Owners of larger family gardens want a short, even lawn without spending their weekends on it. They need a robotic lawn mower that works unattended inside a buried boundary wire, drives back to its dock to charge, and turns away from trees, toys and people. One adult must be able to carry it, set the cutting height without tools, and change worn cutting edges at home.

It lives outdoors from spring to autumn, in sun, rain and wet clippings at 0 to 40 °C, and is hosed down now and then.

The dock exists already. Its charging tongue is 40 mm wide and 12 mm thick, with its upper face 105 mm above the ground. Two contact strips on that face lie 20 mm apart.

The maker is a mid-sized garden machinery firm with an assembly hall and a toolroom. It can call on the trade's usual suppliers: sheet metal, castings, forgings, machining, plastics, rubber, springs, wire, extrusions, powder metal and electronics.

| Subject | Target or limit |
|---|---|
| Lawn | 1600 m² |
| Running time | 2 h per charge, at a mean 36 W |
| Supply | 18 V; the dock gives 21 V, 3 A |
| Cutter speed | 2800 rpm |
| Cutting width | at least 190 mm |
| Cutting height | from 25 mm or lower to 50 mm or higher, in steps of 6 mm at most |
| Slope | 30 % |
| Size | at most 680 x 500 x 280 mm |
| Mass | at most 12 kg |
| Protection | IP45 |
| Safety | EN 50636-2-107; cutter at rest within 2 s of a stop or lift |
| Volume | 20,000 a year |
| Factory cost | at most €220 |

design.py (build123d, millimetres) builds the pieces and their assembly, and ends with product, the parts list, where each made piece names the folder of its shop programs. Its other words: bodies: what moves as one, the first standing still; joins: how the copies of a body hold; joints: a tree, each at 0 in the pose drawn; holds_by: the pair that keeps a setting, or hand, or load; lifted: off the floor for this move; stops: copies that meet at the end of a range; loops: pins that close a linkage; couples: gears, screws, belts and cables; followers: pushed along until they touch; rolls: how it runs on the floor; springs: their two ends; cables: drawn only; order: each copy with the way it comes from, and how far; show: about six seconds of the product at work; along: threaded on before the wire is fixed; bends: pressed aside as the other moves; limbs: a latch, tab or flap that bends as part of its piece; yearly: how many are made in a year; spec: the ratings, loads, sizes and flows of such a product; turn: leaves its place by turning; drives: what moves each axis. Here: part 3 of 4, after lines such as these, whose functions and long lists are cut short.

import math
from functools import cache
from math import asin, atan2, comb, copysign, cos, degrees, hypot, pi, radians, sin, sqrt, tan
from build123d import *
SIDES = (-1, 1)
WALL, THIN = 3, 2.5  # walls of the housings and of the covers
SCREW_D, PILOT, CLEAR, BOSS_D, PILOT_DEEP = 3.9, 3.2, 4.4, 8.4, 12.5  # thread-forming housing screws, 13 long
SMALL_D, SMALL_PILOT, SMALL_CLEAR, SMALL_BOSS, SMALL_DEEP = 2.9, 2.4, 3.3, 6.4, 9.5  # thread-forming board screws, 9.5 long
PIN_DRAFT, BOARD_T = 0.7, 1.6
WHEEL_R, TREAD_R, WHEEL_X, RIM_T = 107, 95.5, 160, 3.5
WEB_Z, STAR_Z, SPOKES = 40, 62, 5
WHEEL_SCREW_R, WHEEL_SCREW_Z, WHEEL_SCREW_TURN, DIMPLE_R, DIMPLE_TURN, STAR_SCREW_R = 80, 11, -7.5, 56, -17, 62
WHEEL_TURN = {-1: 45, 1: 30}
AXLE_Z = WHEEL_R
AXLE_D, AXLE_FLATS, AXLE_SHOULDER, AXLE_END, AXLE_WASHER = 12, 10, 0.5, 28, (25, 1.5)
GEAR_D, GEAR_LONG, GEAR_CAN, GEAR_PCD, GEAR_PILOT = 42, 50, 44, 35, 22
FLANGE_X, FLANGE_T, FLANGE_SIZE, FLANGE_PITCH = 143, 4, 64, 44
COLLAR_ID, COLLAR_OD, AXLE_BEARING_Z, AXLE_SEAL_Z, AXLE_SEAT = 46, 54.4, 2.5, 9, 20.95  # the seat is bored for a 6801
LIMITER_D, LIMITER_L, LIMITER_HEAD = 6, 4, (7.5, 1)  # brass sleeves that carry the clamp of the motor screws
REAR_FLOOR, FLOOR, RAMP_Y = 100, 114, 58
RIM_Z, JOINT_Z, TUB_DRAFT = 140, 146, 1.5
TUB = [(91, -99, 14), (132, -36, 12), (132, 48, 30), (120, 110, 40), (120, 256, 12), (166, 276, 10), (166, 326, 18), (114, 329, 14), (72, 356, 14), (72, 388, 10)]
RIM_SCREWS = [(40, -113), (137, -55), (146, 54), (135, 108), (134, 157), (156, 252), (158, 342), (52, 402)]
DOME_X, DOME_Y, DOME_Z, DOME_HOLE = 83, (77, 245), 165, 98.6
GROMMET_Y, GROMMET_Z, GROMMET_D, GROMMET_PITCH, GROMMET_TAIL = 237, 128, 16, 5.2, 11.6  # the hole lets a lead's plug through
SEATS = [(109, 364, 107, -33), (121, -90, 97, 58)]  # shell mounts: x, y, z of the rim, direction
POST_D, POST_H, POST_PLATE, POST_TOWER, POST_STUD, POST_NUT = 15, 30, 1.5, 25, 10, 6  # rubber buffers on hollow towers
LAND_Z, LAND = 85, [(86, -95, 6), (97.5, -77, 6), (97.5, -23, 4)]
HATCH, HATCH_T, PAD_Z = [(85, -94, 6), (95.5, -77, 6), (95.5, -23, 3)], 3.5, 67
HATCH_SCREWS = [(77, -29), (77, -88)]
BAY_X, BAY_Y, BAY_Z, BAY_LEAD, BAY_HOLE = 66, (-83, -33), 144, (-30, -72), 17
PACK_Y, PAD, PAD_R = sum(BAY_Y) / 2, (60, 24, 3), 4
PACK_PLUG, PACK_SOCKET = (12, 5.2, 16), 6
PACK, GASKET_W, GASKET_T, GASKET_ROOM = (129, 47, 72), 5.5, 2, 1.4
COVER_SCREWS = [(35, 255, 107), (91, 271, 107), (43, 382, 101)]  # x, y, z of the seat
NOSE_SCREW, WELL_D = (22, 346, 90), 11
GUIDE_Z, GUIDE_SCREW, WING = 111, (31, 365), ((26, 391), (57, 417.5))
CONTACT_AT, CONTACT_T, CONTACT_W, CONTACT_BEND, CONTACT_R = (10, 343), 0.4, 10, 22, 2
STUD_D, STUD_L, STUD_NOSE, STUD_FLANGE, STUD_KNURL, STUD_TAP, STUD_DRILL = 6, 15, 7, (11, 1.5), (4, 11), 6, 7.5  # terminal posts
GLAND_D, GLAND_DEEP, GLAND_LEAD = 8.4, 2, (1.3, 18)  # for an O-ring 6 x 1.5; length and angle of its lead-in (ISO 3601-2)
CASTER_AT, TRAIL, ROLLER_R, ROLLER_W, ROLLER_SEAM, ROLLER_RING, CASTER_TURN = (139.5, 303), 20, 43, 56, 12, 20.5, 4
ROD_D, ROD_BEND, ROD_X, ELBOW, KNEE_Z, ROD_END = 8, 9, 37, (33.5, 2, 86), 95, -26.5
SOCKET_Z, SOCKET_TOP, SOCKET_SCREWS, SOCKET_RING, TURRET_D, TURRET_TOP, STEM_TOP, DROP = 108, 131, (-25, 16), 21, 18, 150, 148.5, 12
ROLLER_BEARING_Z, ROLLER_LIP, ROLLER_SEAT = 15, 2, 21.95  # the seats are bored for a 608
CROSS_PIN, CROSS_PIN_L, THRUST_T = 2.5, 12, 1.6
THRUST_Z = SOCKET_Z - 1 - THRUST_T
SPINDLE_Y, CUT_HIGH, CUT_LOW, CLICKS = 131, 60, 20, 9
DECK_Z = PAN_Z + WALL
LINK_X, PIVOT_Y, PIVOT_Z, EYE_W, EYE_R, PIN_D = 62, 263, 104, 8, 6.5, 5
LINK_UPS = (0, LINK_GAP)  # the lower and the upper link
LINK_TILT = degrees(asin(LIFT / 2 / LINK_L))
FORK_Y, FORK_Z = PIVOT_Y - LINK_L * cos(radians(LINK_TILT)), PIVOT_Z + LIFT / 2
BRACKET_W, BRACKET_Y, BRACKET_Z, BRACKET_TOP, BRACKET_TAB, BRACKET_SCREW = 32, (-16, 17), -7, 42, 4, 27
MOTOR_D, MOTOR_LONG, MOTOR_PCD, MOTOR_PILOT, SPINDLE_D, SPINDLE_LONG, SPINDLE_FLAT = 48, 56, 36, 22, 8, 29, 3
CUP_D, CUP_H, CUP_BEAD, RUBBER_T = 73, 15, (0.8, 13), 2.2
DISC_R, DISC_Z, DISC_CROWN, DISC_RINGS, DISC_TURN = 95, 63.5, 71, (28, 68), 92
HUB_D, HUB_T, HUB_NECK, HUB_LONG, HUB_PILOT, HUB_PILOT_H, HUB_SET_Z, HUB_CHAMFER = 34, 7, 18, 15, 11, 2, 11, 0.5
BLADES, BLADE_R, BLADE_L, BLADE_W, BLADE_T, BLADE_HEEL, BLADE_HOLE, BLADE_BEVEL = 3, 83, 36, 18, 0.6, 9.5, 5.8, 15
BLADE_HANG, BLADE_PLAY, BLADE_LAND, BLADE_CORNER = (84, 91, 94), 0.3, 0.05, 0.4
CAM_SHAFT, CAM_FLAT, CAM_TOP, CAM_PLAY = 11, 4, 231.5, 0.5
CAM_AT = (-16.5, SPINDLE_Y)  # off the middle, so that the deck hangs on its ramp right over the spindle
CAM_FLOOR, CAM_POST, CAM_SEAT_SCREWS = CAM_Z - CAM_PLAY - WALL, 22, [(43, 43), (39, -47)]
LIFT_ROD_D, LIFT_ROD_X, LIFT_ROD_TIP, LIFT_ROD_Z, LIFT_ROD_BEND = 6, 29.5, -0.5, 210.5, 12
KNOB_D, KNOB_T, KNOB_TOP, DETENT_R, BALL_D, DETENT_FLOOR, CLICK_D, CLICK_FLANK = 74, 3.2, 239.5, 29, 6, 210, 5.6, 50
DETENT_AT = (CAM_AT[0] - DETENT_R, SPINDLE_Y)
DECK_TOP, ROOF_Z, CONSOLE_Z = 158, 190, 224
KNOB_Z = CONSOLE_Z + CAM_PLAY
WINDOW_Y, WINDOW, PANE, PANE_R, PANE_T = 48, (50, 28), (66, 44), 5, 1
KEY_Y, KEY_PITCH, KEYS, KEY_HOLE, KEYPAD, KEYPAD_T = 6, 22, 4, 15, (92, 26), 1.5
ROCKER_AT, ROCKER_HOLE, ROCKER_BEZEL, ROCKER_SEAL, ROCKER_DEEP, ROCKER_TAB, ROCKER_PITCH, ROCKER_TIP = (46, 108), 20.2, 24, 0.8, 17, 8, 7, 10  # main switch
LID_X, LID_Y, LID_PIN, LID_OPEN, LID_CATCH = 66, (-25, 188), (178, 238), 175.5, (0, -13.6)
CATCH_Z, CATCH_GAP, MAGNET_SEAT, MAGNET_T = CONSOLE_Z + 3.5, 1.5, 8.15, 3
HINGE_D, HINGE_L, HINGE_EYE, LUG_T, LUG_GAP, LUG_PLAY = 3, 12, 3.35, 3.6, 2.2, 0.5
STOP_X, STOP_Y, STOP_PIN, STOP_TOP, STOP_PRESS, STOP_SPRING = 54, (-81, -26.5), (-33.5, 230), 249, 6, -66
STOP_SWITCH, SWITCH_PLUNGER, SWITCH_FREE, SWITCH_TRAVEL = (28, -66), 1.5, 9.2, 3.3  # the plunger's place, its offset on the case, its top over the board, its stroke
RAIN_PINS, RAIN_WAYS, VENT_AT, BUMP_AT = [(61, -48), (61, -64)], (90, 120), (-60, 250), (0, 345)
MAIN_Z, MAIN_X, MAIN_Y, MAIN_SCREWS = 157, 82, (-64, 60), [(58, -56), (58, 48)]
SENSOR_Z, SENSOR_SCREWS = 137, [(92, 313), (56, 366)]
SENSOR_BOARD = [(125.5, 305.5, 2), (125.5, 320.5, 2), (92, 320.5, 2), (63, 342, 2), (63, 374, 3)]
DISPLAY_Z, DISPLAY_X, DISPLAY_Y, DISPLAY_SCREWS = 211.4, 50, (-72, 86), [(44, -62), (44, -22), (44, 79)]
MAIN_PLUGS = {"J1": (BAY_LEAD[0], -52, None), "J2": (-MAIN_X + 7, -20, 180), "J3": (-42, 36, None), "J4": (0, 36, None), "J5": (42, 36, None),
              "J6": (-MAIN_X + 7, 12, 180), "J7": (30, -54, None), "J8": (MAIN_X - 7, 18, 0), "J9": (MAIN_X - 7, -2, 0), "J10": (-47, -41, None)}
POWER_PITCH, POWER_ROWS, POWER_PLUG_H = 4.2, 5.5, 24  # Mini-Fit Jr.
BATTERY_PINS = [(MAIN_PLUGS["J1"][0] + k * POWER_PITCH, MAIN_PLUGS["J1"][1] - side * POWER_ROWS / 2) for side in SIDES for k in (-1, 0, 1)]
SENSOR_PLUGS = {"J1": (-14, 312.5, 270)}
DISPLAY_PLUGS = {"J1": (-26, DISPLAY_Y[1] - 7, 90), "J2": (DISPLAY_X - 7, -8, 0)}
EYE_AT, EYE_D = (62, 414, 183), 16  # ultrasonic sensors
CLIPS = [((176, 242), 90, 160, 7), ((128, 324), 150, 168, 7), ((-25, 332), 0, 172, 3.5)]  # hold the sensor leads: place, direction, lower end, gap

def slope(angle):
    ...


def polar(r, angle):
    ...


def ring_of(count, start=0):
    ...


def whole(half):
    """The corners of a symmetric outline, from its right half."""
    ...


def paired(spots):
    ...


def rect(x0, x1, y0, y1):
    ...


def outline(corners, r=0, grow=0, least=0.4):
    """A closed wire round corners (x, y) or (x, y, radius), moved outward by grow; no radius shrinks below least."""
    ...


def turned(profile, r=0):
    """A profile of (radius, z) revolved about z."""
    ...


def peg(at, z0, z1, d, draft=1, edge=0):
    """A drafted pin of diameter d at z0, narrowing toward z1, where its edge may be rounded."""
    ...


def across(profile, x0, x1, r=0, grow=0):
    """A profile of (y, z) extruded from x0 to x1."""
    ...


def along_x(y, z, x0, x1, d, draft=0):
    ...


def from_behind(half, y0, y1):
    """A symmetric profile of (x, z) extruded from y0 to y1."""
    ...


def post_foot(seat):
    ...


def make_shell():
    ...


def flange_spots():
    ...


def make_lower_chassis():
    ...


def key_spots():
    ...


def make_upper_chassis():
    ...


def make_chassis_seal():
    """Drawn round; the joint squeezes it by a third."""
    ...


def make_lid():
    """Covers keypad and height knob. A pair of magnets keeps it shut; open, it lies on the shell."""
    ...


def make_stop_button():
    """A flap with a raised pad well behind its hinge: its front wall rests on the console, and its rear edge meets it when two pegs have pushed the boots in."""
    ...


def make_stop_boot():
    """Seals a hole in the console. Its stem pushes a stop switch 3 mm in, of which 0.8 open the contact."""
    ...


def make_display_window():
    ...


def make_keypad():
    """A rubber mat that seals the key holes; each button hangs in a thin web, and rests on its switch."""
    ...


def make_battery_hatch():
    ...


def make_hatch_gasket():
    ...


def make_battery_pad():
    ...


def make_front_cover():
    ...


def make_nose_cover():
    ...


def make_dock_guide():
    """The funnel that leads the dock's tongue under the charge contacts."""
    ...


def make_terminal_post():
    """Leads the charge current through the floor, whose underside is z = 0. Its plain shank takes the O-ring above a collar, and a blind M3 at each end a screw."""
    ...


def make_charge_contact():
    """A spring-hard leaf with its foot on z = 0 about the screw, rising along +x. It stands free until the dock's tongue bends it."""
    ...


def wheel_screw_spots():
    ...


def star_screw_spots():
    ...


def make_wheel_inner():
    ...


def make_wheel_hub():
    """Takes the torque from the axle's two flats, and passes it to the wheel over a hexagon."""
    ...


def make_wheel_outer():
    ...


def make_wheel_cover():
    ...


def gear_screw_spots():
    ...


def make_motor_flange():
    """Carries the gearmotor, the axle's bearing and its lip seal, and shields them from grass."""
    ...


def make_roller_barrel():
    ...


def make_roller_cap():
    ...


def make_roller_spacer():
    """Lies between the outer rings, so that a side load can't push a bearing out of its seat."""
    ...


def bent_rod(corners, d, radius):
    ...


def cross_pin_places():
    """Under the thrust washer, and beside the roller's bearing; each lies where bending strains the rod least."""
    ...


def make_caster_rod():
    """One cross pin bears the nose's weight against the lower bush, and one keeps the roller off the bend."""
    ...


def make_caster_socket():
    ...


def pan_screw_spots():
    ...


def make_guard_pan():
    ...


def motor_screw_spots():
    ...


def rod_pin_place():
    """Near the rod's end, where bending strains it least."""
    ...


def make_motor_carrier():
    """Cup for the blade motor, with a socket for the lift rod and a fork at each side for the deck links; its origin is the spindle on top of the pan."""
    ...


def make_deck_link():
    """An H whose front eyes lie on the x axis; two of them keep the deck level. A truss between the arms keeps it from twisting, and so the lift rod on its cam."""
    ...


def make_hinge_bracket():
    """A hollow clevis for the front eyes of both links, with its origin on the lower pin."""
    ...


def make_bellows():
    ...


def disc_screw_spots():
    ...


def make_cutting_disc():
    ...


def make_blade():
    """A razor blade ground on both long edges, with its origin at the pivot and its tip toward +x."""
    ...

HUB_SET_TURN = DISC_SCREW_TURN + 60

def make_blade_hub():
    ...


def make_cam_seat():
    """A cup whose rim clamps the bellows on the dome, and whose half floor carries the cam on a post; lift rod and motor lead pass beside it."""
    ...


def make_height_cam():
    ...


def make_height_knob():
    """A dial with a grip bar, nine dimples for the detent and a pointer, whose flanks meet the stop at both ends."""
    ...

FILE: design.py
def lift_rod_corners():
    return [(LIFT_ROD_X, 0, DECK_Z + CUP_H), (LIFT_ROD_X, 0, LIFT_ROD_Z), (LIFT_ROD_TIP, 0, LIFT_ROD_Z)]


def make_lift_rod():
    """The deck hangs on this hook of hard-drawn bar; its foot is pressed into the carrier's tower and pinned."""
    with BuildPart() as rod:
        add(bent_rod(lift_rod_corners(), LIFT_ROD_D, LIFT_ROD_BEND))
        with Locations(Pos(0, 0, DECK_Z) * rod_pin_place()):
            Cylinder(CROSS_PIN / 2, LIFT_ROD_D + 1, mode=Mode.SUBTRACT)
    return rod.part


# ---------------------------------------------------------------- boards

def bare_board(corners, holes, pins=()):
    with BuildPart() as board:
        extrude(Face(outline(corners, 3)), BOARD_T, dir=(0, 0, 1))
        with Locations(*[(x, y, BOARD_T) for x, y in paired(holes)]):
            Hole(1.6)
        for at in pins:
            add(peg(at, 0, BOARD_T, 1.4, 0), mode=Mode.SUBTRACT)
    return board.part

def make_main_board():
    return bare_board(rect(-MAIN_X, MAIN_X, *MAIN_Y), MAIN_SCREWS, BATTERY_PINS)


def make_sensor_board():
    return bare_board(whole(SENSOR_BOARD), SENSOR_SCREWS)


def make_display_board():
    return bare_board(rect(-DISPLAY_X, DISPLAY_X, *DISPLAY_Y), DISPLAY_SCREWS)


# ---------------------------------------------------------------- springs and bought parts

DETENT_BALL_Z = KNOB_Z + CLICK_D / 2 / slope(CLICK_FLANK) - BALL_D / 2 / sin(radians(CLICK_FLANK))
DETENT_SPRING = dict(wire=0.7, outer=5.5, active_coils=6, free_length=13.5, fitted_length=round(DETENT_BALL_Z - 2.2 - DETENT_FLOOR, 1))
STOP_BUTTON_SPRING = dict(wire=0.6, outer=7, active_coils=12, free_length=32, fitted_length=STOP_TOP - THIN - CONSOLE_Z)


def sleeve(bore, outside, z0, z1):
    with BuildPart() as part:
        with BuildSketch(Plane.XY.offset(z0)):
            Circle(outside / 2)
            Circle(bore / 2, mode=Mode.SUBTRACT)
        extrude(amount=z1 - z0)
    return part.part


def round_part(profile, r=0):
    with BuildPart() as part:
        add(turned(profile, r))
    return part.part


def coil(spring):
    return sleeve(spring["outer"] - 2 * spring["wire"], spring["outer"], 0, spring["fitted_length"])


def make_detent_spring():
    return coil(DETENT_SPRING)


def make_stop_spring():
    return coil(STOP_BUTTON_SPRING)


def pan_screw(d, long, head, high, tip, shoulder=()):
    """A cross-recessed pan head screw, bearing on z = 0."""
    with BuildPart() as screw:
        add(turned([(0, -long), (tip[0] / 2, -long), (d / 2, tip[1] - long), *(shoulder or [(d / 2, 0)]), (head / 2, 0), (head / 2, high, high * 0.62), (0, high)]))
        with BuildSketch(Plane.XY.offset(high)):
            Rectangle(head * 0.55, head * 0.13)
            Rectangle(head * 0.13, head * 0.55)
        extrude(amount=-high * 0.55, mode=Mode.SUBTRACT)
    return screw.part


def cap_screw(d, long, head, key):
    with BuildPart() as screw:
        add(turned([(0, -long), (d * 0.39, -long), (d / 2, d * 0.12 - long), (d / 2, 0), (head / 2, 0), (head / 2, d, 0.4), (0, d)]))
        with BuildSketch(Plane.XY.offset(d)):
            RegularPolygon(key / 2, 6, major_radius=False)
        extrude(amount=-d * 0.55, mode=Mode.SUBTRACT)
    return screw.part


def make_set_screw():
    with BuildPart() as screw:
        add(turned([(0, -6), (1.5, -6), (2, -5.5), (2, 0), (0, 0)]))
        with BuildSketch():
            RegularPolygon(1, 6, major_radius=False)
        extrude(amount=-2, mode=Mode.SUBTRACT)
    return screw.part


def nut(d, flats, high):
    with BuildPart() as part:
        with BuildSketch():
            RegularPolygon(flats / 2, 6, major_radius=False)
            Circle(d / 2, mode=Mode.SUBTRACT)
        extrude(amount=high)
    return part.part


def dowel(d, long):
    c = d / 10
    return round_part([(0, 0), (d / 2 - c, 0), (d / 2, c), (d / 2, long - c), (d / 2 - c, long), (0, long)])


def make_hinge_pin():
    """ISO 8746, with its head on z = 0; the grooves are left off."""
    r = HINGE_D / 2
    return round_part([(0, -HINGE_L), (r - 0.35, -HINGE_L), (r, 0.9 - HINGE_L), (r, 0), (2.6, 0), (2.6, 1.8, 1.7), (0, 1.8)])


def make_cross_pin():
    """ISO 8752, as it sits in its hole, with its middle at the origin."""
    r, end = CROSS_PIN / 2, CROSS_PIN_L / 2
    with BuildPart() as pin:
        add(turned([(r - 0.5, -end), (r - 0.25, -end), (r, 0.5 - end), (r, end - 0.5), (r - 0.25, end), (r - 0.5, end)]))
        with Locations((0, -r, 0)):
            Box(0.3, CROSS_PIN, CROSS_PIN_L, mode=Mode.SUBTRACT)
    return pin.part


def make_grommet():
    """The wall's inner face is z = 0. A slit from the rim to each bore lets it open round the leads; the slits are left off."""
    r, tail = GROMMET_D / 2, GROMMET_TAIL / 2
    with BuildPart() as grommet:
        add(turned([(0, -8), (tail, -8), (tail, -2.5), (r - 0.5, -2.5), (r + 0.9, 0), (r + 0.3, 0), (r + 0.3, WALL + 0.2), (r + 2, WALL + 0.2), (r + 1.5, WALL + 1.9), (0, WALL + 1.9)]))
        with Locations(*[(0, side * GROMMET_PITCH / 2) for side in SIDES]):
            Hole(1.75)
    return grommet.part


def o_ring(bore, cord):
    with BuildPart() as ring:
        Torus((bore + cord) / 2, cord / 2)
    return ring.part


def lip_seal(d, outside):
    r, big = d / 2, outside / 2 + 0.1  # the rubber jacket's press allowance
    return round_part([(r + 1.5, 0), (big - 0.3, 0), (big, 0.7), (big, 6.3), (big - 0.3, 7), (big - 1.1, 7), (big - 1.1, 2), (r + 2, 2), (r + 2.2, 6.6), (r + 1.5, 6.6), (r, 5), (r + 1.4, 2)])


FLANGED_BUSH_BORE = 8  # shaft diameter
FLANGED_BUSH_OD = 10  # housing bore
FLANGED_BUSH_L = 7.5  # length in all, flange included
FLANGED_BUSH_FLANGE = 15  # flange diameter
FLANGED_BUSH_T = 1  # flange thickness
FLANGED_BUSH_CH = 0.8  # length of the lead-in outside


def make_flanged_bush_bush():
    with BuildPart() as bush:
        with Locations((0, 0, FLANGED_BUSH_T - FLANGED_BUSH_L)):
            Cylinder(FLANGED_BUSH_OD / 2, FLANGED_BUSH_L, align=(Align.CENTER, Align.CENTER, Align.MIN))
        chamfer(bush.edges().filter_by(GeomType.CIRCLE).sort_by(Axis.Z)[0], FLANGED_BUSH_CH, FLANGED_BUSH_CH * math.tan(math.radians(30)), reference=bush.faces().filter_by(GeomType.CYLINDER)[0])
        Cylinder(FLANGED_BUSH_FLANGE / 2, FLANGED_BUSH_T, align=(Align.CENTER, Align.CENTER, Align.MIN))
        Cylinder(FLANGED_BUSH_BORE / 2, 3 * FLANGED_BUSH_L, mode=Mode.SUBTRACT)
        rims = bush.edges().filter_by(GeomType.CIRCLE)
        chamfer(rims.group_by(Axis.Z)[-1].sort_by(SortBy.RADIUS)[0], 0.3 * FLANGED_BUSH_T)
        fillet(rims.group_by(Axis.Z)[-1].sort_by(SortBy.RADIUS)[-1], 0.2 * FLANGED_BUSH_T)
    return bush.part


def make_ball():
    with BuildPart() as ball:
        Sphere(BALL_D / 2)
    return ball.part


def make_gearmotor():
    """Brushless motor with a three-stage planetary gearbox; its face is z = 0."""
    r, end = GEAR_D / 2, -GEAR_LONG - GEAR_CAN
    with BuildPart() as motor:
        add(turned([(0, end), (r - 1.5, end, 2), (r - 1.5, end + 9), (r - 0.3, end + 9), (r - 0.3, -GEAR_LONG), (r, -GEAR_LONG), (r, -10), (r - 0.4, -9.7), (r, -9.4), (r, -0.4), (r - 0.4, 0),
                    (GEAR_PILOT / 2, 0), (GEAR_PILOT / 2, 1.9), (AXLE_D / 2 + 0.1, 1.9), (AXLE_D / 2 + 0.1, -14), (0, -14)]))
        with Locations(*gear_screw_spots()):
            Hole(2, 8)
    return motor.part


AXLE_OUT = WHEEL_X + AXLE_END - FLANGE_X


def make_gearmotor_shaft():
    with BuildPart() as shaft:
        add(turned([(0, -14), (AXLE_D / 2, -14), (AXLE_D / 2, AXLE_OUT - 0.6), (AXLE_D / 2 - 0.6, AXLE_OUT), (2.5, AXLE_OUT), (2.5, AXLE_OUT - 12), (0, AXLE_OUT - 12)]))
        with Locations(*[(side * (AXLE_FLATS / 2 + 2), 0, AXLE_OUT) for side in SIDES]):
            Box(4, AXLE_D, 2 * (AXLE_END - AXLE_SHOULDER), mode=Mode.SUBTRACT)
    return shaft.part


def make_blade_motor():
    """Brushless motor with two sealed ball bearings; its face is z = 0, and its shaft points down."""
    r = MOTOR_D / 2
    with BuildPart() as motor:
        add(turned([(0, 12), (SPINDLE_D / 2 + 0.1, 12), (SPINDLE_D / 2 + 0.1, -2), (MOTOR_PILOT / 2, -2), (MOTOR_PILOT / 2, 0), (r, 0, 0.6), (r, 9), (r - 0.4, 9.3), (r, 9.6), (r, MOTOR_LONG - 10),
                    (r - 1, MOTOR_LONG - 10), (r - 1, MOTOR_LONG, 3), (0, MOTOR_LONG)]))
        add([peg(at, 0, 9, 4, 0) for at in motor_screw_spots()], mode=Mode.SUBTRACT)
    return motor.part


def make_blade_motor_shaft():
    with BuildPart() as shaft:
        add(turned([(0, 12), (SPINDLE_D / 2 - 0.01, 12), (SPINDLE_D / 2 - 0.01, 0.5 - SPINDLE_LONG), (SPINDLE_D / 2 - 0.5, -SPINDLE_LONG), (0, -SPINDLE_LONG)]))
        with Locations((SPINDLE_FLAT + 2, 0, -SPINDLE_LONG + 13)):
            Box(4, SPINDLE_D, 6, mode=Mode.SUBTRACT)  # the flat's shoulder keeps the hub from sliding off
    return shaft.part


def make_battery():
    """Ten 18650 cells, 5S2P, with their protection board in a case."""
    with BuildPart() as pack:
        Box(*PACK, align=(Align.CENTER, Align.CENTER, Align.MIN))
        fillet(pack.edges().filter_by(Axis.Z), 9)
        chamfer(pack.edges().group_by(Axis.Z)[0] + pack.edges().group_by(Axis.Z)[-1], 1)
        with Locations((BAY_LEAD[0], BAY_LEAD[1] - PACK_Y, PACK[2])):
            Box(*PACK_PLUG[:2], 2 * PACK_SOCKET, mode=Mode.SUBTRACT)
    return pack.part


def make_pack_plug():
    with BuildPart() as part:
        Box(*PACK_PLUG, align=(Align.CENTER, Align.CENTER, Align.MIN))
        chamfer(part.edges().group_by(Axis.Z)[0], 0.5)
    return part.part


def cable_tie(d):
    with BuildPart() as tie:
        add(sleeve(d, d + 2.2, 0, 3.6))
        with Locations((0, -d / 2 - 2.2, 1.8)):
            Box(5, 4, 5)
    return tie.part


def plug(width, depth, high, upward):
    """A keyed header with its plug in it, standing on z = 0; the lead leaves upward or toward +x."""
    base = (Align.CENTER, Align.CENTER, Align.MIN)
    with BuildPart() as part:
        if upward:
            Box(width, depth, high * 0.6, align=base)
            Box(width - 1.6, depth - 1.6, high, align=base)
            with Locations((0, depth / 2, high * 0.4)):
                Box(3.5, 2.4, high * 0.5, align=base)  # latch
        else:
            Box(depth - 4, width, high, align=base)
            with Locations((2, 0, 0.8)):
                Box(depth - 4, width - 1.6, high - 1.6, align=base)
    return part.part


def make_ring_terminal():
    with BuildPart() as lug:
        with BuildSketch():
            Circle(3)
            with Locations((4, 0)):
                Rectangle(8, 3.4)
            Circle(1.6, mode=Mode.SUBTRACT)
        extrude(amount=0.8)
        add(along_x(0, 1.8, 6, 12, 3.6))
    return lug.part


def make_lcd():
    with BuildPart() as lcd:
        Box(WINDOW[0] + 6, WINDOW[1] + 12, 6, align=(Align.CENTER, Align.CENTER, Align.MIN))
        with Locations((0, 0, 6)):
            Box(WINDOW[0] - 2, WINDOW[1] - 2, 0.6, mode=Mode.SUBTRACT)
    return lcd.part


def make_key():
    with BuildPart() as key:
        Box(6, 6, 3.6, align=(Align.CENTER, Align.CENTER, Align.MIN))
        Cylinder(1.7, CONSOLE_Z - DISPLAY_Z - BOARD_T, align=(Align.CENTER, Align.CENTER, Align.MIN))
    return key.part


def make_stop_switch():
    """Stands on the board with its plunger on the z axis."""
    with BuildPart() as switch:
        with Locations((SWITCH_PLUNGER, 0)):
            Box(12.8, 5.8, SWITCH_FREE - SWITCH_TRAVEL - 0.3, align=(Align.CENTER, Align.CENTER, Align.MIN))
        add(peg((0, 0), 0.5, SWITCH_FREE, 2.1, 0), mode=Mode.SUBTRACT)
    return switch.part


def make_stop_plunger():
    return round_part([(0, 0.5 + SWITCH_TRAVEL), (1, 0.5 + SWITCH_TRAVEL), (1, SWITCH_FREE, 0.4), (0, SWITCH_FREE)])


def make_main_switch():
    """A round rocker switch with the console's face at z = 0; two sprung wings snap behind it."""
    r = ROCKER_HOLE / 2 - 0.15
    with BuildPart() as body:
        add(turned([(0, -ROCKER_DEEP), (r, -ROCKER_DEEP), (r, ROCKER_SEAL), (ROCKER_BEZEL / 2, ROCKER_SEAL), (ROCKER_BEZEL / 2, ROCKER_SEAL + 2, 1), (0, ROCKER_SEAL + 2)]))
        add(from_behind([(r - 0.4, -12), (r + 0.8, -WALL - 0.4), (r + 0.8, -WALL)], -2, 2))
        Sphere(r - 1.6, mode=Mode.SUBTRACT)
        with Locations(*[(0, side * ROCKER_PITCH / 2, -ROCKER_DEEP) for side in SIDES]):
            Box(6.3, 0.8, ROCKER_TAB, align=(Align.CENTER, Align.CENTER, Align.MAX))
    return body.part


def make_main_rocker():
    """Tips about the x axis; it is drawn off."""
    r = ROCKER_HOLE / 2 - 1.95
    with BuildPart() as rocker:
        Sphere(r)
        add(Rot(ROCKER_TIP, 0, 0) * across([(-r, -4), (r, -4), (r, 3 + r * slope(ROCKER_TIP)), (0, 3), (-r, 3 + r * slope(ROCKER_TIP))], -r, r), mode=Mode.INTERSECT)
    return rocker.part


# ---------------------------------------------------------------- places

OVER = Rot(180, 0, 0)  # for a screw that is driven upward
TOWARD_X = Rot(0, 90, 0)
DECK = Pos(0, SPINDLE_Y, DECK_Z)
DISC = Pos(0, SPINDLE_Y) * Rot(0, 0, DISC_TURN)
HUB_Z = DISC_CROWN + WALL
PACK_PLUG_Z = PAD_Z + WALL + PACK[2] - PACK_SOCKET
SONAR_LEAD = 33  # from the sensor's seat to the end of its plug


def on_axle(side, x, turn=0):
    return Pos(side * x, 0, AXLE_Z) * Rot(turn, 0, 0) * Plane((0, 0, 0), x_dir=(0, 0, -1), z_dir=(side, 0, 0)).location


def caster(side):
    return Pos(side * CASTER_AT[0], CASTER_AT[1])


def roller(side, way):
    return caster(side) * Rot(0, 0, CASTER_TURN) * Pos(0, TRAIL, ROLLER_R) * Rot(0, 90 * way, 0)


def blade_pivot(k):
    x, y = polar(BLADE_R, ring_of(BLADES, DISC_TURN)[k])
    return x, SPINDLE_Y + y


def plugged(plugs, ref, z):
    x, y, way = plugs[ref]
    return Pos(x, y, z + BOARD_T) * Rot(0, 0, way or 0)


WHEELS = [on_axle(side, WHEEL_X, WHEEL_TURN[side]) for side in SIDES]
FLANGES = [on_axle(side, FLANGE_X) for side in SIDES]
STUDS = [Pos(x, y, FLOOR) for x, y in paired([CONTACT_AT])]
STUD_ENDS = [at * end for end in (Pos(0, 0, GUIDE_Z - FLOOR - CONTACT_T) * OVER, Pos(0, 0, STUD_L + 0.8)) for at in STUDS]  # on the leaves, and on the ring terminals
RAIN_ENDS = [Pos(x, y, CONSOLE_Z - WALL - 0.8) * OVER for x, y in RAIN_PINS]
MOTOR_SEATS = [*[at * Pos(x, y, LIMITER_L) for at in FLANGES for x, y in gear_screw_spots()], *[DECK * Pos(x, y, WALL - LIMITER_L) * OVER for x, y in motor_screw_spots()]]
ROLLER_SIDES = [roller(side, way) for side in SIDES for way in SIDES]
GROMMET = Pos(TUB[4][0] - WALL - 0.45, GROMMET_Y, GROMMET_Z) * TOWARD_X
ROCKER = Pos(*ROCKER_AT, CONSOLE_Z)

if __name__ == "__main__":
    housing_screw, board_screw = pan_screw(SCREW_D, 13, 7.4, 3.2, (0.8, 3.1)), pan_screw(SMALL_D, 9.5, 5.5, 2.4, (0.6, 2.3))
    disc_screw, disc_washer, post_screw = cap_screw(3, 10, 5.5, 2.5), sleeve(3.2, 7, 0, 0.5), pan_screw(4, 8, 8, 3.1, (3.1, 0.5))
    terminal_screw, rain_pin = [pan_screw(3, long, 5.6, 2.4, (2.3, 0.4)) for long in (6, 10)]
    lock_washer, sealing_washer, rain_seal = sleeve(3.1, 6.2, 0, 0.8), sleeve(4.1, 7, 0, 1), sleeve(3.6, 7.5, 0, 1)
    (head_d, head_t), r = LIMITER_HEAD, LIMITER_D / 2
    limiter = round_part([(2.1, -LIMITER_L), (r - 0.3, -LIMITER_L), (r, 0.5 - LIMITER_L), (r, 0), (head_d / 2, 0), (head_d / 2, head_t), (2.1, head_t)])
    shoulder = BLADE_T + 2 * BLADE_PLAY
    blade_screw = pan_screw(4, 8, 9, 2.6, (3.1, 0.5), [(2, -shoulder), (BLADE_HOLE / 2 - 0.15, -shoulder), (BLADE_HOLE / 2 - 0.15, 0)])
    motor_screw, axle_screw, axle_washer = cap_screw(4, 12, 7, 3), cap_screw(5, 12, 8.5, 4), sleeve(5.3, AXLE_WASHER[0], 0, AXLE_WASHER[1])
    insert, m3_nut, terminal, magnet = sleeve(4, 5, -6, 0), nut(3, 5.5, 2.4), make_ring_terminal(), round_part([(0, 0), (3.85, 0), (4, 0.2), (4, 2.8), (3.85, 3), (0, 3)])
    push_washer = round_part([(ROD_D / 2 - 0.15, 0), (5.8, 0), (7.6, 0.8), (7.6, 1.2), (5.8, 0.4), (ROD_D / 2 - 0.15, 0.4)])
    bush, thrust_washer, cross_pin = make_flanged_bush_bush(), sleeve(8.4, 16, 0, THRUST_T), make_cross_pin()
    anchor = [(0, -7.5), (4.5, -7.5), (4.5, -6), (2, -6), (2, -POST_PLATE)]  # the stud's head, vulcanised in
    post_base = round_part([(2, 0), (POST_D / 2, 0), (POST_D / 2, POST_PLATE), (3.1, POST_PLATE), (3.1, POST_NUT + 1), (0, POST_NUT + 1), (0, POST_NUT), (2, POST_NUT)])
    post_rubber = round_part([(3.1, POST_PLATE), (POST_D / 2, POST_PLATE), (POST_D / 2, POST_H - POST_PLATE), *[(r, POST_H + z) for r, z in reversed(anchor)], (0, POST_NUT + 1), (3.1, POST_NUT + 1)])
    post_head = round_part([*anchor, (POST_D / 2, -POST_PLATE), (POST_D / 2, 0), (2, 0), (2, POST_STUD), (0, POST_STUD)])
    sonar = round_part([(0, -12), (3.5, -12), (3.5, -18), (6.3, -18), (6.3, 1.2), (0, 1.2)])
    sonar_plug = round_part([(0, -SONAR_LEAD), (3, -SONAR_LEAD), (5, 5 - SONAR_LEAD), (5, -18), (3.5, -18), (3.5, -12), (0, -12)])
    sonar_sleeve = round_part([(6.3, -14), (EYE_D / 2 - 0.4, -14), (EYE_D / 2 + 0.35, -12), (EYE_D / 2 + 0.35, 0), (EYE_D / 2 + 2, 0), (EYE_D / 2 + 2, 1.6, 1), (6.3, 1.6)])
    vent = round_part([(3, 0), (7, 0), (7, 4, 1.5), (0, 4), (0, 2), (3, 2)])
    wheel_inner, wheel_outer, wheel_cover, flange = make_wheel_inner(), make_wheel_outer(), make_wheel_cover(), make_motor_flange()
    wheel_hub, terminal_post = make_wheel_hub(), make_terminal_post()
    gearmotor, axle, link, bracket, blade, contact = make_gearmotor(), make_gearmotor_shaft(), make_deck_link(), make_hinge_bracket(), make_blade(), make_charge_contact()
    rod, socket, roller_barrel, roller_cap, key = make_caster_rod(), make_caster_socket(), make_roller_barrel(), make_roller_cap(), make_key()
    inner_608, outer_608, inner_6801, outer_6801 = sleeve(8, 12.5, 0, 7), sleeve(13.1, 22, 0, 7), sleeve(12, 14.9, 0, 5), sleeve(15.4, 21, 0, 5)
    axle_seal, flange_ring, lift_magnet = lip_seal(AXLE_D, 22), o_ring(48, 2), sleeve(ROD_D + 0.1, 15, 0, 3)
    bracket_pin, fork_pin, hinge_pin = dowel(PIN_D, 30), dowel(PIN_D, 16), make_hinge_pin()  # the knurls are left off
    motor_plug, loom_plug, lead_plug = plug(15.7, 7.4, 17, True), plug(22.4, 18, 7, False), plug(12.4, 18, 7, False)
    battery_plug, switch_plug, blade_plug = [plug(columns * POWER_PITCH + 1.2, 9.6, POWER_PLUG_H, True) for columns in (3, 2, 4)]
    posts = [Pos(s[0], s[1], post_foot(s)) for s in paired(SEATS)]
    assembly = Compound(children=[
        Location() * make_lower_chassis(),  # Lower chassis-1
        Location() * make_upper_chassis(),  # Upper chassis-1
        Location() * make_chassis_seal(),  # Chassis seal-1
        Location() * make_shell(),  # Shell-1
        Location() * make_battery_hatch(),  # Battery hatch-1
        Pos(0, 0, LAND_Z - GASKET_ROOM) * make_hatch_gasket(),  # Hatch gasket-1
        Pos(0, PACK_Y, PAD_Z + WALL) * make_battery(),  # Battery-1
        Pos(*BAY_LEAD, PACK_PLUG_Z) * make_pack_plug(),  # Pack plug-1
        Pos(20, PACK_Y, BAY_Z - PAD[2]) * make_battery_pad(),  # Battery pad-1
        Location() * make_front_cover(),  # Front cover-1
        Location() * make_nose_cover(),  # Nose cover-1
        Location() * make_dock_guide(),  # Dock guide-1
        *[Pos(x, y, GUIDE_Z) * Rot(0, 0, 90) * OVER * contact for x, y in paired([CONTACT_AT])],  # Charge contact
        *[at * terminal_post for at in STUDS],  # Terminal post
        *[at * Pos(0, 0, GLAND_LEAD[0] + GLAND_DEEP / 2) * o_ring(STUD_D, 1.5) for at in STUDS],  # Terminal O-ring
        *[at * Pos(0, 0, 0.8) * terminal_screw for at in STUD_ENDS],  # Terminal screw
        *[Pos(x, y, CONSOLE_Z) * rain_seal for x, y in RAIN_PINS],  # Rain pin seal
        *[Pos(x, y, CONSOLE_Z + 1) * rain_pin for x, y in RAIN_PINS],  # Rain pin
        *[at * Pos(0, 0, STUD_L) * Rot(0, 0, -90) * terminal for at in STUDS],  # Ring terminal
        *[Pos(x, y, CONSOLE_Z - WALL) * Rot(0, 0, way) * OVER * terminal for (x, y), way in zip(RAIN_PINS, RAIN_WAYS)],  # Ring terminal
        *[at * lock_washer for at in (*STUD_ENDS, *RAIN_ENDS)],  # Terminal washer
        *[at * Pos(0, 0, 0.8) * m3_nut for at in RAIN_ENDS],  # Terminal nut
        *[Pos(x, y, JOINT_Z + WALL) * housing_screw for x, y in paired(RIM_SCREWS)],  # Rim screw
        *[Pos(x, y, LAND_Z - HATCH_T) * OVER * housing_screw for x, y in paired(HATCH_SCREWS)],  # Hatch screw
        *[Pos(at) * OVER * housing_screw for at in paired([*COVER_SCREWS, NOSE_SCREW, (*GUIDE_SCREW, GUIDE_Z)])],  # Cover screw
        GROMMET * make_grommet(),  # Grommet-1
        GROMMET * Pos(0, 0, -7) * Rot(0, 0, 90) * cable_tie(GROMMET_TAIL - 0.4),  # Lead tie-1
        Pos(*VENT_AT, ROOF_Z) * vent,  # Vent-1
        # drives
        *[at * flange for at in FLANGES],  # Motor flange
        *[at * gearmotor for at in FLANGES],  # Wheel gearmotor
        *[on_axle(side, FLANGE_X, WHEEL_TURN[side]) * axle for side in SIDES],  # Wheel gearmotor shaft
        *[at * Pos(0, 0, AXLE_BEARING_Z) * inner_6801 for at in FLANGES],  # Axle bearing inner ring
        *[at * Pos(0, 0, AXLE_BEARING_Z) * outer_6801 for at in FLANGES],  # Axle bearing outer ring
        *[at * Pos(0, 0, AXLE_SEAL_Z + 7) * OVER * axle_seal for at in FLANGES],  # Axle seal
        *[at * Pos(0, 0, 0.6) * flange_ring for at in FLANGES],  # Flange O-ring
        *[at * limiter for at in MOTOR_SEATS],  # Compression limiter
        *[at * Pos(0, 0, head_t) * sealing_washer for at in MOTOR_SEATS],  # Sealing washer
        *[at * Pos(0, 0, head_t + 1) * motor_screw for at in MOTOR_SEATS],  # Motor screw with thread lock
        *[at * Pos(x, y, FLANGE_T) * housing_screw for at in FLANGES for x, y in flange_spots()],  # Flange screw
        *[at * wheel_inner for at in WHEELS],  # Wheel inner
        *[at * wheel_outer for at in WHEELS],  # Wheel outer
        *[at * wheel_hub for at in WHEELS],  # Wheel hub
        *[at * wheel_cover for at in WHEELS],  # Wheel cover
        *[at * Pos(x, y, WHEEL_SCREW_Z) * OVER * housing_screw for at in WHEELS for x, y in wheel_screw_spots()],  # Wheel screw
        *[at * Pos(x, y, WEB_Z + WALL + THIN) * board_screw for at in WHEELS for x, y in star_screw_spots()],  # Wheel cover screw
        *[at * Pos(0, 0, AXLE_END) * axle_washer for at in WHEELS],  # Axle washer
        *[at * Pos(0, 0, AXLE_END + AXLE_WASHER[1]) * axle_screw for at in WHEELS],  # Axle screw with thread lock
        # casters
        *[caster(side) * socket for side in SIDES],  # Caster socket
        *[caster(side) * Pos(0, y, SOCKET_Z) * OVER * pan_screw(SCREW_D, 16, 7.4, 3.2, (0.8, 3.1)) for side in SIDES for y in SOCKET_SCREWS],  # Socket screw
        *[caster(side) * at * bush for side in SIDES for at in (Pos(0, 0, SOCKET_Z) * OVER, Pos(0, 0, SOCKET_TOP))],  # Caster bush
        *[caster(side) * Rot(0, 0, CASTER_TURN) * rod for side in SIDES],  # Caster rod
        *[caster(side) * Rot(0, 0, CASTER_TURN) * at * cross_pin for side in SIDES for at in cross_pin_places()],  # Cross pin
        *[caster(side) * Pos(0, 0, THRUST_Z) * thrust_washer for side in SIDES],  # Thrust washer
        *[caster(side) * Pos(0, 0, SOCKET_TOP + 1 + DROP) * push_washer for side in SIDES],  # Stem washer
        *[caster(side) * Pos(0, 0, SOCKET_TOP + DROP + 2.2) * lift_magnet for side in SIDES],  # Lift magnet
        *[roller(side, 1) * roller_barrel for side in SIDES],  # Roller barrel
        *[roller(side, -1) * roller_cap for side in SIDES],  # Roller cap
        *[roller(side, 1) * make_roller_spacer() for side in SIDES],  # Roller spacer
        *[at * Pos(0, 0, ROLLER_BEARING_Z) * inner_608 for at in ROLLER_SIDES],  # Roller bearing inner ring
        *[at * Pos(0, 0, ROLLER_BEARING_Z) * outer_608 for at in ROLLER_SIDES],  # Roller bearing outer ring
        *[roller(side, -1) * Pos(0, 0, ROLLER_BEARING_Z + 7.1) * push_washer for side in SIDES],  # Roller washer
        # cutting deck
        Location() * make_guard_pan(),  # Guard pan-1
        DECK * make_motor_carrier(),  # Motor carrier-1
        *[DECK * Pos(x, y, -WALL) * OVER * housing_screw for x, y in pan_screw_spots()],  # Pan screw
        *[Pos(side * LINK_X, PIVOT_Y, PIVOT_Z) * bracket for side in SIDES],  # Hinge bracket
        *[Pos(side * LINK_X, PIVOT_Y + BRACKET_SCREW, PIVOT_Z + BRACKET_TOP - BRACKET_TAB) * OVER * housing_screw for side in SIDES],  # Bracket screw
        *[Pos(0, PIVOT_Y, PIVOT_Z + up) * Rot(-LINK_TILT, 0, 0) * link for up in LINK_UPS],  # Deck link
        *[Pos(side * LINK_X - 15, PIVOT_Y, PIVOT_Z + up) * TOWARD_X * bracket_pin for side in SIDES for up in LINK_UPS],  # Bracket pin
        *[Pos(side * LINK_X - 8, FORK_Y, FORK_Z + up) * TOWARD_X * fork_pin for side in SIDES for up in LINK_UPS],  # Fork pin
        Pos(0, SPINDLE_Y) * make_bellows(),  # Bellows-1
        DECK * Pos(0, 0, WALL + 4) * cable_tie(CUP_D + 2 * RUBBER_T - 0.6),  # Cup tie-1
        DECK * Pos(0, 0, WALL) * make_blade_motor(),  # Blade motor-1
        DISC * Pos(0, 0, DECK_Z + WALL) * Rot(0, 0, HUB_SET_TURN) * make_blade_motor_shaft(),  # Blade motor shaft-1
        DECK * Pos(0, 0, -8) * lip_seal(SPINDLE_D, 16),  # Spindle seal-1
        DISC * Pos(0, 0, HUB_Z) * make_blade_hub(),  # Blade hub-1
        DISC * Rot(0, 0, HUB_SET_TURN) * Pos(SPINDLE_FLAT + 6, 0, HUB_Z + HUB_SET_Z) * TOWARD_X * make_set_screw(),  # Set screw with thread lock-1
        DISC * make_cutting_disc(),  # Cutting disc-1
        *[DISC * Pos(x, y, DISC_CROWN) * OVER * disc_washer for x, y in disc_screw_spots()],  # Disc washer
        *[DISC * Pos(x, y, DISC_CROWN - 0.5) * OVER * disc_screw for x, y in disc_screw_spots()],  # Disc screw with thread lock
        *[Pos(*blade_pivot(k), CUT_HIGH + BLADE_T + BLADE_PLAY) * OVER * insert for k in range(BLADES)],  # Insert
        *[Pos(*blade_pivot(k), CUT_HIGH + BLADE_T) * Rot(0, 0, BLADE_HANG[k]) * OVER * blade for k in range(BLADES)],  # Blade
        *[Pos(*blade_pivot(k), CUT_HIGH - BLADE_PLAY) * OVER * blade_screw for k in range(BLADES)],  # Blade screw with thread lock
        # height adjuster
        Pos(0, SPINDLE_Y) * make_lift_rod(),  # Lift rod-1
        DECK * rod_pin_place() * cross_pin,  # Cross pin-5
        Pos(0, SPINDLE_Y) * make_cam_seat(),  # Cam seat-1
        *[Pos(x, SPINDLE_Y + y, DOME_Z + 2 * WALL) * housing_screw for x, y in paired(CAM_SEAT_SCREWS)],  # Seat screw
        Pos(*CAM_AT) * make_height_cam(),  # Height cam-1
        Pos(*CAM_AT) * make_height_knob(),  # Height knob-1
        Pos(*CAM_AT, CAM_TOP + THIN) * housing_screw,  # Knob screw-1
        Pos(*CAM_AT, CONSOLE_Z - 1.7) * o_ring(CAM_SHAFT, 2),  # Knob O-ring-1
        Pos(*DETENT_AT, DETENT_FLOOR) * make_detent_spring(),  # Detent spring-1
        Pos(*DETENT_AT, DETENT_BALL_Z) * make_ball(),  # Detent ball-1
        # console
        Location() * make_lid(),  # Lid-1
        Location() * make_stop_button(),  # Stop button-1
        *[on_axle(side, x) * Pos(AXLE_Z - z, side * y) * hinge_pin for x, (y, z) in ((LID_X, LID_PIN), (STOP_X, STOP_PIN)) for side in SIDES],  # Hinge pin
        Pos(0, STOP_SPRING, CONSOLE_Z) * make_stop_spring(),  # Stop spring-1
        *[Pos(x, y, CONSOLE_Z) * make_stop_boot() for x, y in paired([STOP_SWITCH])],  # Stop boot
        *[Pos(*LID_CATCH, z) * magnet for z in (CATCH_Z + CATCH_GAP, CATCH_Z - MAGNET_T)],  # Magnet
        Pos(0, WINDOW_Y, CONSOLE_Z) * make_display_window(),  # Display window-1
        Pos(0, KEY_Y, CONSOLE_Z) * make_keypad(),  # Keypad-1
        ROCKER * make_main_switch(),  # Main switch-1
        ROCKER * make_main_rocker(),  # Main switch rocker-1

        ROCKER * sleeve(ROCKER_HOLE - 0.3, ROCKER_BEZEL, 0, ROCKER_SEAL + 0.2),  # Main switch seal-1
        # boards
        Pos(0, 0, MAIN_Z) * make_main_board(),  # Main board-1
        Pos(0, 0, SENSOR_Z) * make_sensor_board(),  # Sensor board-1
        Pos(0, 0, DISPLAY_Z) * make_display_board(),  # Display board-1
        *[Pos(x, y, z + BOARD_T) * board_screw for spots, z in ((MAIN_SCREWS, MAIN_Z), (SENSOR_SCREWS, SENSOR_Z)) for x, y in paired(spots)],  # Board screw
        *[Pos(x, y, DISPLAY_Z) * OVER * board_screw for x, y in paired(DISPLAY_SCREWS)],  # Board screw
        Pos(0, WINDOW_Y, DISPLAY_Z + BOARD_T) * make_lcd(),  # LCD-1
        *[Pos(x, y, DISPLAY_Z + BOARD_T) * key for x, y in key_spots()],  # Key
        *[Pos(x, y, DISPLAY_Z + BOARD_T) * make_stop_switch() for x, y in paired([STOP_SWITCH])],  # Stop switch
        *[Pos(x, y, DISPLAY_Z + BOARD_T) * make_stop_plunger() for x, y in paired([STOP_SWITCH])],  # Stop switch plunger
        plugged(MAIN_PLUGS, "J1", MAIN_Z) * battery_plug,  # Battery plug-1
        plugged(MAIN_PLUGS, "J10", MAIN_Z) * switch_plug,  # Switch plug-1
        plugged(MAIN_PLUGS, "J4", MAIN_Z) * blade_plug,  # Blade plug-1
        *[plugged(MAIN_PLUGS, ref, MAIN_Z) * motor_plug for ref in ("J3", "J5")],  # Motor plug
        plugged(MAIN_PLUGS, "J7", MAIN_Z) * plug(22.4, 5.8, 9.8, True),  # Display plug-1
        *[plugged(*at) * loom_plug for at in ((MAIN_PLUGS, "J6", MAIN_Z), (SENSOR_PLUGS, "J1", SENSOR_Z), (DISPLAY_PLUGS, "J1", DISPLAY_Z))],  # Loom plug
        *[plugged(MAIN_PLUGS, ref, MAIN_Z) * lead_plug for ref in ("J2", "J8", "J9")],  # Lead plug
        plugged(DISPLAY_PLUGS, "J2", DISPLAY_Z) * lead_plug,  # Lead plug-4
        # floating shell
        *[at * post_base for at in posts],  # Shell post foot
        *[at * post_rubber for at in posts],  # Shell post rubber
        *[at * Pos(0, 0, POST_H) * post_head for at in posts],  # Shell post head
        *[at * Pos(0, 0, -WALL) * OVER * post_screw for at in posts],  # Post screw with thread lock
        *[at * Pos(0, 0, POST_H) * OVER * insert for at in posts],  # Insert
        Pos(*BUMP_AT, DECK_TOP + 3) * magnet,  # Magnet-3
        *[Pos(at) * Rot(-90, 0, 0) * sonar for at in paired([EYE_AT])],  # Ultrasonic sensor
        *[Pos(at) * Rot(-90, 0, 0) * sonar_sleeve for at in paired([EYE_AT])],  # Sensor sleeve
        *[Pos(at) * Rot(-90, 0, 0) * sonar_plug for at in paired([EYE_AT])],  # Sensor plug
    ])


def copies(name, *numbers):
    return [f"{name}-{k}" for k in numbers]


def first(name, count, start=1):
    return copies(name, *range(start, start + count))


def made(folder, material, finish="black plastic", **more):
    return {"folder": folder, "material": material, "finish": finish, **more}


def bought(name, material, finish, grams, **more):
    return {"bought": name, "material": material, "finish": finish, "grams": grams, **more}


def thread(male, d, pitch, start, end):
    return {"male": male, "d": d, "pitch": pitch, "from": list(start), "to": list(end)}


def put(names, way=None, travel=30, **more):
    return {"put": [names] if isinstance(names, str) else names, **({"from": list(way), "travel": travel} if way else {}), **more}


def group(name, *steps):
    return {"group": name, "steps": list(steps)}


def hinge(name, on, moves, at, axis, **more):
    return {"name": name, "type": "hinge", "on": on, "moves": moves, "at": list(at), "axis": list(axis), **more}


def lead(d, *way, finish="black rubber"):
    """A cable through (point, direction) on the frame, or (body, point, direction)."""
    return {"d": d, "finish": finish, "through": [[w[0] if len(w) > 2 else "frame", list(w[-2]), list(w[-1])] for w in way]}


UP, DOWN, RIGHT, LEFT, AHEAD, BACK = (0, 0, 1), (0, 0, -1), (1, 0, 0), (-1, 0, 0), (0, 1, 0), (0, -1, 0)
ROLLER_OUT, ROLLER_IN = (*polar(1, CASTER_TURN), 0), (*polar(-1, CASTER_TURN), 0)
HANDS = ((1, "left", LEFT, RIGHT), (2, "right", RIGHT, LEFT))  # copy number, name, outward, inward
GEARMOTOR = "brushless planetary gear motor 42 mm, 18 V, 130:1, 33 rpm, 4 N m, with Hall encoder"
BLADE_MOTOR = "brushless motor 48 x 56, 18 V, 60 W, 2800 rpm, with Hall encoder and sealed ball bearings"
POST = "rubber buffer mount 15 x 30 M4, stud 10 mm and tapped hole"
MAIN_SWITCH = "sealed round rocker switch with panel seal, hole 20, on-off, 16 A 24 V DC, IP65"
STOP_CONTACT = "sealed long-stroke microswitch with gold contacts, normally closed, 0.1 A 30 V, 1.2 N, PCB"
BATTERY = "lithium-ion battery pack 5S2P, 18 V (20 V max) 5.0 Ah, 90 Wh, with protection board, thermistor and keyed plug"
SONAR = "sealed ultrasonic distance sensor, 5 V, with its plug and a rubber sleeve for a 16 mm hole"
PUSH_WASHER = bought("push-on retaining washer 8 mm", "stainless spring steel", "steel", 0.5, flexible=True)
SONARS = [*first("Ultrasonic sensor", 2), *first("Sensor sleeve", 2), *first("Sensor plug", 2)]
MAIN_SOCKETS = ["Battery plug-1", "Switch plug-1", "Blade plug-1", *first("Motor plug", 2), "Display plug-1", "Loom plug-1", *first("Lead plug", 3)]
HOUSING_SCREW = {"bought": "TAPPING 3.9x13", "finish": "zinc steel"}


def wheel_body(k):
    return [*[f"{name}-{k}" for name in ("Wheel outer", "Wheel inner", "Wheel hub", "Wheel cover", "Wheel gearmotor shaft", "Axle bearing inner ring", "Axle washer", "Axle screw with thread lock")],
            *first("Wheel screw", SPOKES, SPOKES * k - 4), *first("Wheel cover screw", SPOKES, SPOKES * k - 4)]


def bearing(name, k):
    return [f"{name} inner ring-{k}", f"{name} outer ring-{k}"]


def drive_steps(k, hand, out, back):
    """The shaft is pressed into the bearing against a tube that reaches the inner ring through the seal's empty seat; the seal follows, over a sleeve that covers the flats."""
    return [group(f"{hand} drive", put(f"Motor flange-{k}"), put(first("Compression limiter", 4, 4 * k - 3), out), put(bearing("Axle bearing", k), back),
                  put([f"Wheel gearmotor-{k}", f"Wheel gearmotor shaft-{k}"], back, 60), put(f"Axle seal-{k}", out, 45),
                  put(first("Sealing washer", 4, 4 * k - 3), out), put(first("Motor screw with thread lock", 4, 4 * k - 3), out), put(f"Flange O-ring-{k}", back, 110)),
            put(f"@{hand} drive", out, 120), put(first("Flange screw", 4, 4 * k - 3), out)]


def wheel_steps(k, hand, out, back):
    return [group(f"{hand} wheel halves", put(f"Wheel outer-{k}"), put(f"Wheel hub-{k}", back), put(f"Wheel inner-{k}", back), put(first("Wheel screw", SPOKES, SPOKES * k - 4), back)),
            put(f"@{hand} wheel halves", out, 50), put(f"Axle washer-{k}", out, 40), put(f"Axle screw with thread lock-{k}", out, 45), put(f"Wheel cover-{k}", out),
            put(first("Wheel cover screw", SPOKES, SPOKES * k - 4), out)]


def caster_steps(k, hand, *_):
    a, b = 2 * k - 1, 2 * k
    return [group(f"{hand} socket", put(f"Caster socket-{k}"), put(f"Caster bush-{a}", DOWN), put(f"Caster bush-{b}", UP)),
            group(f"{hand} stem", put(f"Caster rod-{k}"), put(f"Cross pin-{a}", ROLLER_IN, 15), put(f"Cross pin-{b}", (*polar(1, CASTER_TURN + 90), 0), 15), put(f"Thrust washer-{k}", UP, 50),
                  put(f"@{hand} socket", UP, 50), put(f"Stem washer-{k}", UP), put(f"Lift magnet-{k}", UP)),
            put(f"@{hand} stem", DOWN, 50),
            put(copies("Socket screw", a, b), path=[[0, 0, -42], [0, -12, 0], [0, 0, -60]]),  # with the rod swung aside they go straight in
            group(f"{hand} roller cap", put(f"Roller cap-{k}"), put(bearing("Roller bearing", a), ROLLER_OUT)),
            group(f"{hand} roller", put(f"Roller barrel-{k}"), put(bearing("Roller bearing", b), ROLLER_IN, 45), put(f"Roller spacer-{k}", ROLLER_IN, 40), put(f"@{hand} roller cap", ROLLER_IN)),
            put(f"@{hand} roller", ROLLER_IN, 62), put(f"Roller washer-{k}", ROLLER_IN, 15)]


def plug_top(ref, high):
    return (*MAIN_PLUGS[ref][:2], MAIN_Z + BOARD_T + high)


def plug_mouth(plugs, ref, z, aside=0):
    x, y, way = plugs[ref]
    return (x + polar(9, way)[0], y + polar(9, way)[1] + aside, z + BOARD_T + 3.5)


def sonar_way(ref, side):
    """From the main board along the dome, out through the grommet, up through the ledge and through two clips of the shell."""
    x, y, wall = DOME_X + 11 - side * 2.5, GROMMET_Y + side * GROMMET_PITCH / 2, TUB[4][0]
    return [(plug_mouth(MAIN_PLUGS, ref, MAIN_Z), RIGHT), ((x + 5, MAIN_PLUGS[ref][1] + 16, 162), AHEAD), ((x, y - 85, 150), (0, 1, -0.3)), ((x, y - 14, GROMMET_Z), AHEAD),
            ((wall - 12, y, GROMMET_Z), RIGHT), ((wall + 3, y, GROMMET_Z), RIGHT), ((144 + side, 224 + side * 2.5, 141.5), (0.5, -0.45, 0.75)), ((161, 217.5 + side * 2.5, 157), (0.85, 0.1, 0.5)),
            *[point for clip in CLIPS[:2] for point in clipped(clip, side * 1.75)]]


def clipped(clip, aside=0, way=1):
    at, heading, low, _ = clip
    return [("shell", (Pos(*at) * Rot(0, 0, heading) * Pos(way * run, aside, low + 3)).position, (*polar(way, heading), 0)) for run in (-9, 9)]


def sonar_end(side):
    return [("shell", (side * EYE_AT[0], EYE_AT[1] - SONAR_LEAD - back, EYE_AT[2]), AHEAD) for back in (9, 0)]


def switch_way(side):
    """From a tab of the main switch, over the main board, to its plug."""
    (x, y), (px, py, top) = ROCKER_AT, plug_top("J10", POWER_PLUG_H)
    return [((x, y + side * ROCKER_PITCH / 2, CONSOLE_Z - ROCKER_DEEP - ROCKER_TAB), DOWN), ((55 + side, y - 9 + side * 3, 186), (0.6, -0.8, 0)), ((60 + side * 2, 60, 188), BACK), ((58 + side * 2, 20, 188), BACK),
            ((35, -2 - side * 2, 188), LEFT), ((-27, -4 - side * 2, 190), LEFT), ((px + side * POWER_PITCH / 2, py + 14, 194), BACK), ((px + side * POWER_PITCH / 2, py, top), DOWN)]


product = {
    "name": "Robotic lawn mower",
    "yearly": 20000,
    "pieces": {
        "Lower chassis": made("lower_chassis", "PP-GF30"),
        "Upper chassis": made("upper_chassis", "ASA"),
        "Chassis seal": bought("sealing cord 4.5 mm, EPDM sponge rubber", "rubber EPDM", "black rubber", 14),
        "Shell": made("shell", "ASA"),
        "Battery hatch": made("battery_hatch", "PP-GF30"),
        "Hatch gasket": made("hatch_gasket", "foam", "black rubber"),
        "Battery": bought(BATTERY, "ABS", "blue plastic", 680),
        "Pack plug": bought(BATTERY, "PA6", "yellow plastic", 1.5),
        "Battery pad": made("battery_pad", "foam", "black rubber"),
        "Front cover": made("front_cover", "PP"),
        "Nose cover": made("nose_cover", "PP"),
        "Dock guide": made("dock_guide", "PP-GF30"),
        "Charge contact": made("charge_contact", "phosphor bronze", "nickel", flexible=True),
        "Terminal post": made("terminal_post", "brass C360", "nickel", threads=[thread(False, 3, 0.5, (0, 0, z), (0, 0, z + way * STUD_TAP)) for z, way in ((GUIDE_Z - FLOOR, 1), (STUD_L, -1))]),
        "Terminal O-ring": {"bought": "ORING 6x1.5", "material": "rubber FKM"},  # bears the heat of the post as it is pushed in
        "Terminal screw": {"bought": "ISO7045 M3x6", "material": "stainless steel 304"},
        "Rain pin": {"bought": "ISO7045 M3x10", "material": "stainless steel 304"},
        "Rain pin seal": bought("bonded seal M3, 3.6 x 7.5 x 1, nitrile", "stainless steel 304", "steel", 0.2),
        "Ring terminal": bought("ring terminal 1 mm2, M3", "tinned copper", "tin", 0.6),
        "Terminal washer": bought("spring lock washer M3, DIN 127 B, 3.1 x 6.2 x 0.8", "stainless spring steel", "steel", 0.1),
        "Terminal nut": {"bought": "ISO4032 M3", "material": "stainless steel 304"},
        **{f"{name} screw": HOUSING_SCREW for name in ("Rim", "Hatch", "Cover", "Flange", "Wheel", "Pan", "Bracket", "Seat", "Knob")},
        "Socket screw": {"bought": "TAPPING 3.9x16", "finish": "zinc steel"},
        "Board screw": {"bought": "TAPPING 2.9x9.5"},
        "Wheel cover screw": {"bought": "TAPPING 2.9x9.5", "finish": "blackened steel"},
        "Grommet": bought("slit rubber grommet with tail for a 16 mm hole, two 3.5 mm cables, 3 mm panel", "rubber EPDM", "black rubber", 2.2),
        "Lead tie": bought("cable tie 3.6 x 140", "PA6", "black plastic", 0.2),
        "Vent": bought("self-adhesive membrane vent 14 mm with cap, IP67", "PA6", "black plastic", 0.5),
        "Motor flange": made("motor_flange", "PP-GF30"),
        "Wheel gearmotor": bought(GEARMOTOR, "steel", "steel", 610, threads=[thread(False, 4, 0.7, (*at, 0), (*at, -8)) for at in gear_screw_spots()]),
        "Wheel gearmotor shaft": bought(GEARMOTOR, "stainless steel", "steel", 48, threads=[thread(False, 5, 0.8, (0, 0, AXLE_OUT), (0, 0, AXLE_OUT - 12))]),
        "Axle bearing inner ring": {"bought": "BEARING 6801"},
        "Axle bearing outer ring": {"bought": "BEARING 6801"},
        "Axle seal": bought("rotary shaft seal 12 x 22 x 7, type A, nbr", "rubber", "black rubber", 4),
        "Flange O-ring": {"bought": "ORING 48x2"},
        "Compression limiter": bought("headed compression limiter M4, 6 x 4, knurled brass", "brass", "brass", 0.7),
        "Sealing washer": bought("bonded seal M4, 7 x 1, nitrile", "stainless steel 304", "steel", 0.2),
        "Motor screw with thread lock": {"bought": "ISO4762 M4x12", "material": "stainless steel 304"},
        "Wheel inner": made("wheel_inner", "PP-GF30"),
        "Wheel outer": made("wheel_outer", "PP-GF30"),
        "Wheel hub": made("wheel_hub", "sintered stainless steel", "steel"),
        "Wheel cover": made("wheel_cover", "ASA", "#38383a plastic"),
        "Axle washer": bought("large or penny washer M5, 25 x 1.5, stainless steel", "stainless steel 304", "steel", 5.5),
        "Axle screw with thread lock": {"bought": "ISO4762 M5x12", "material": "stainless steel 304"},
        "Caster socket": made("caster_socket", "PP-GF30"),
        "Caster bush": bought("flanged plain bush 8 x 10 x 7.5, flange 15, plastic", "filled pa6 with solid lubricant", "dark grey plastic", 0.45),
        "Caster rod": made("caster_rod", "stainless steel 304", "stainless steel"),
        "Cross pin": bought("slotted spring pin ISO 8752 2.5 x 12, stainless steel", "stainless spring steel", "steel", 0.3, flexible=True),
        "Thrust washer": {"bought": "ISO7089 M8", "material": "stainless steel 304"},
        "Stem washer": PUSH_WASHER,
        "Roller washer": PUSH_WASHER,
        "Lift magnet": bought("ring magnet 15 x 8 x 3, magnetised along, neodymium", "neodymium", "nickel", 2.8),
        "Roller barrel": made("roller_barrel", "ASA"),
        "Roller cap": made("roller_cap", "ASA"),
        "Roller spacer": made("roller_spacer", "aluminium 6063-T6", "aluminium"),
        "Roller bearing inner ring": bought("sealed ball bearing 608-2RS, 8 x 22 x 7", "bearing steel", "steel", 4),
        "Roller bearing outer ring": bought("sealed ball bearing 608-2RS, 8 x 22 x 7", "bearing steel", "steel", 8),
        "Guard pan": made("guard_pan", "PP-GF30"),
        "Motor carrier": made("motor_carrier", "PP-GF30"),
        "Hinge bracket": made("hinge_bracket", "PP-GF30"),
        "Deck link": made("deck_link", "acetal (POM)"),
        "Bracket pin": bought("pin 5 x 30 for plastics, one end knurled", "stainless steel 304", "steel", 4.6),
        "Fork pin": bought("pin 5 x 16 for plastics, one end knurled", "stainless steel 304", "steel", 2.4),
        "Bellows": made("bellows", "rubber EPDM", "black rubber"),
        "Cup tie": bought("cable tie 3.6 x 370", "PA6", "black plastic", 1.5),
        "Blade motor": bought(BLADE_MOTOR, "steel and aluminium", "aluminium", 470, threads=[thread(False, 4, 0.7, (*at, 0), (*at, 9)) for at in motor_screw_spots()]),
        "Blade motor shaft": bought(BLADE_MOTOR, "stainless steel", "steel", 16),
        "Spindle seal": bought("rotary shaft seal 8 x 16 x 7, type A, nbr", "rubber", "black rubber", 2),
        "Blade hub": made("blade_hub", "aluminium 6061-T6", "aluminium"),
        "Set screw with thread lock": {"bought": "ISO4026 M4x6", "material": "stainless steel 304"},
        "Cutting disc": made("cutting_disc", "PA6-GF30"),
        "Disc screw with thread lock": {"bought": "ISO4762 M3x10", "material": "stainless steel 304"},
        "Disc washer": {"bought": "ISO7089 M3", "material": "stainless steel 304"},
        "Insert": {"bought": "INSERT M4x6"},
        "Blade": made("blade", "stainless steel 420", "steel"),
        "Blade screw with thread lock": bought("mower blade shoulder screw M4 x 8", "stainless steel 304", "blackened steel", 2, threads=[thread(True, 4, 0.7, (0, 0, -1.2), (0, 0, -8))]),
        "Lift rod": made("lift_rod", "stainless steel 304", "stainless steel"),
        "Cam seat": made("cam_seat", "PP-GF30"),
        "Height cam": made("height_cam", "acetal (POM)", "white plastic"),
        "Height knob": made("height_knob", "ASA", "orange plastic"),
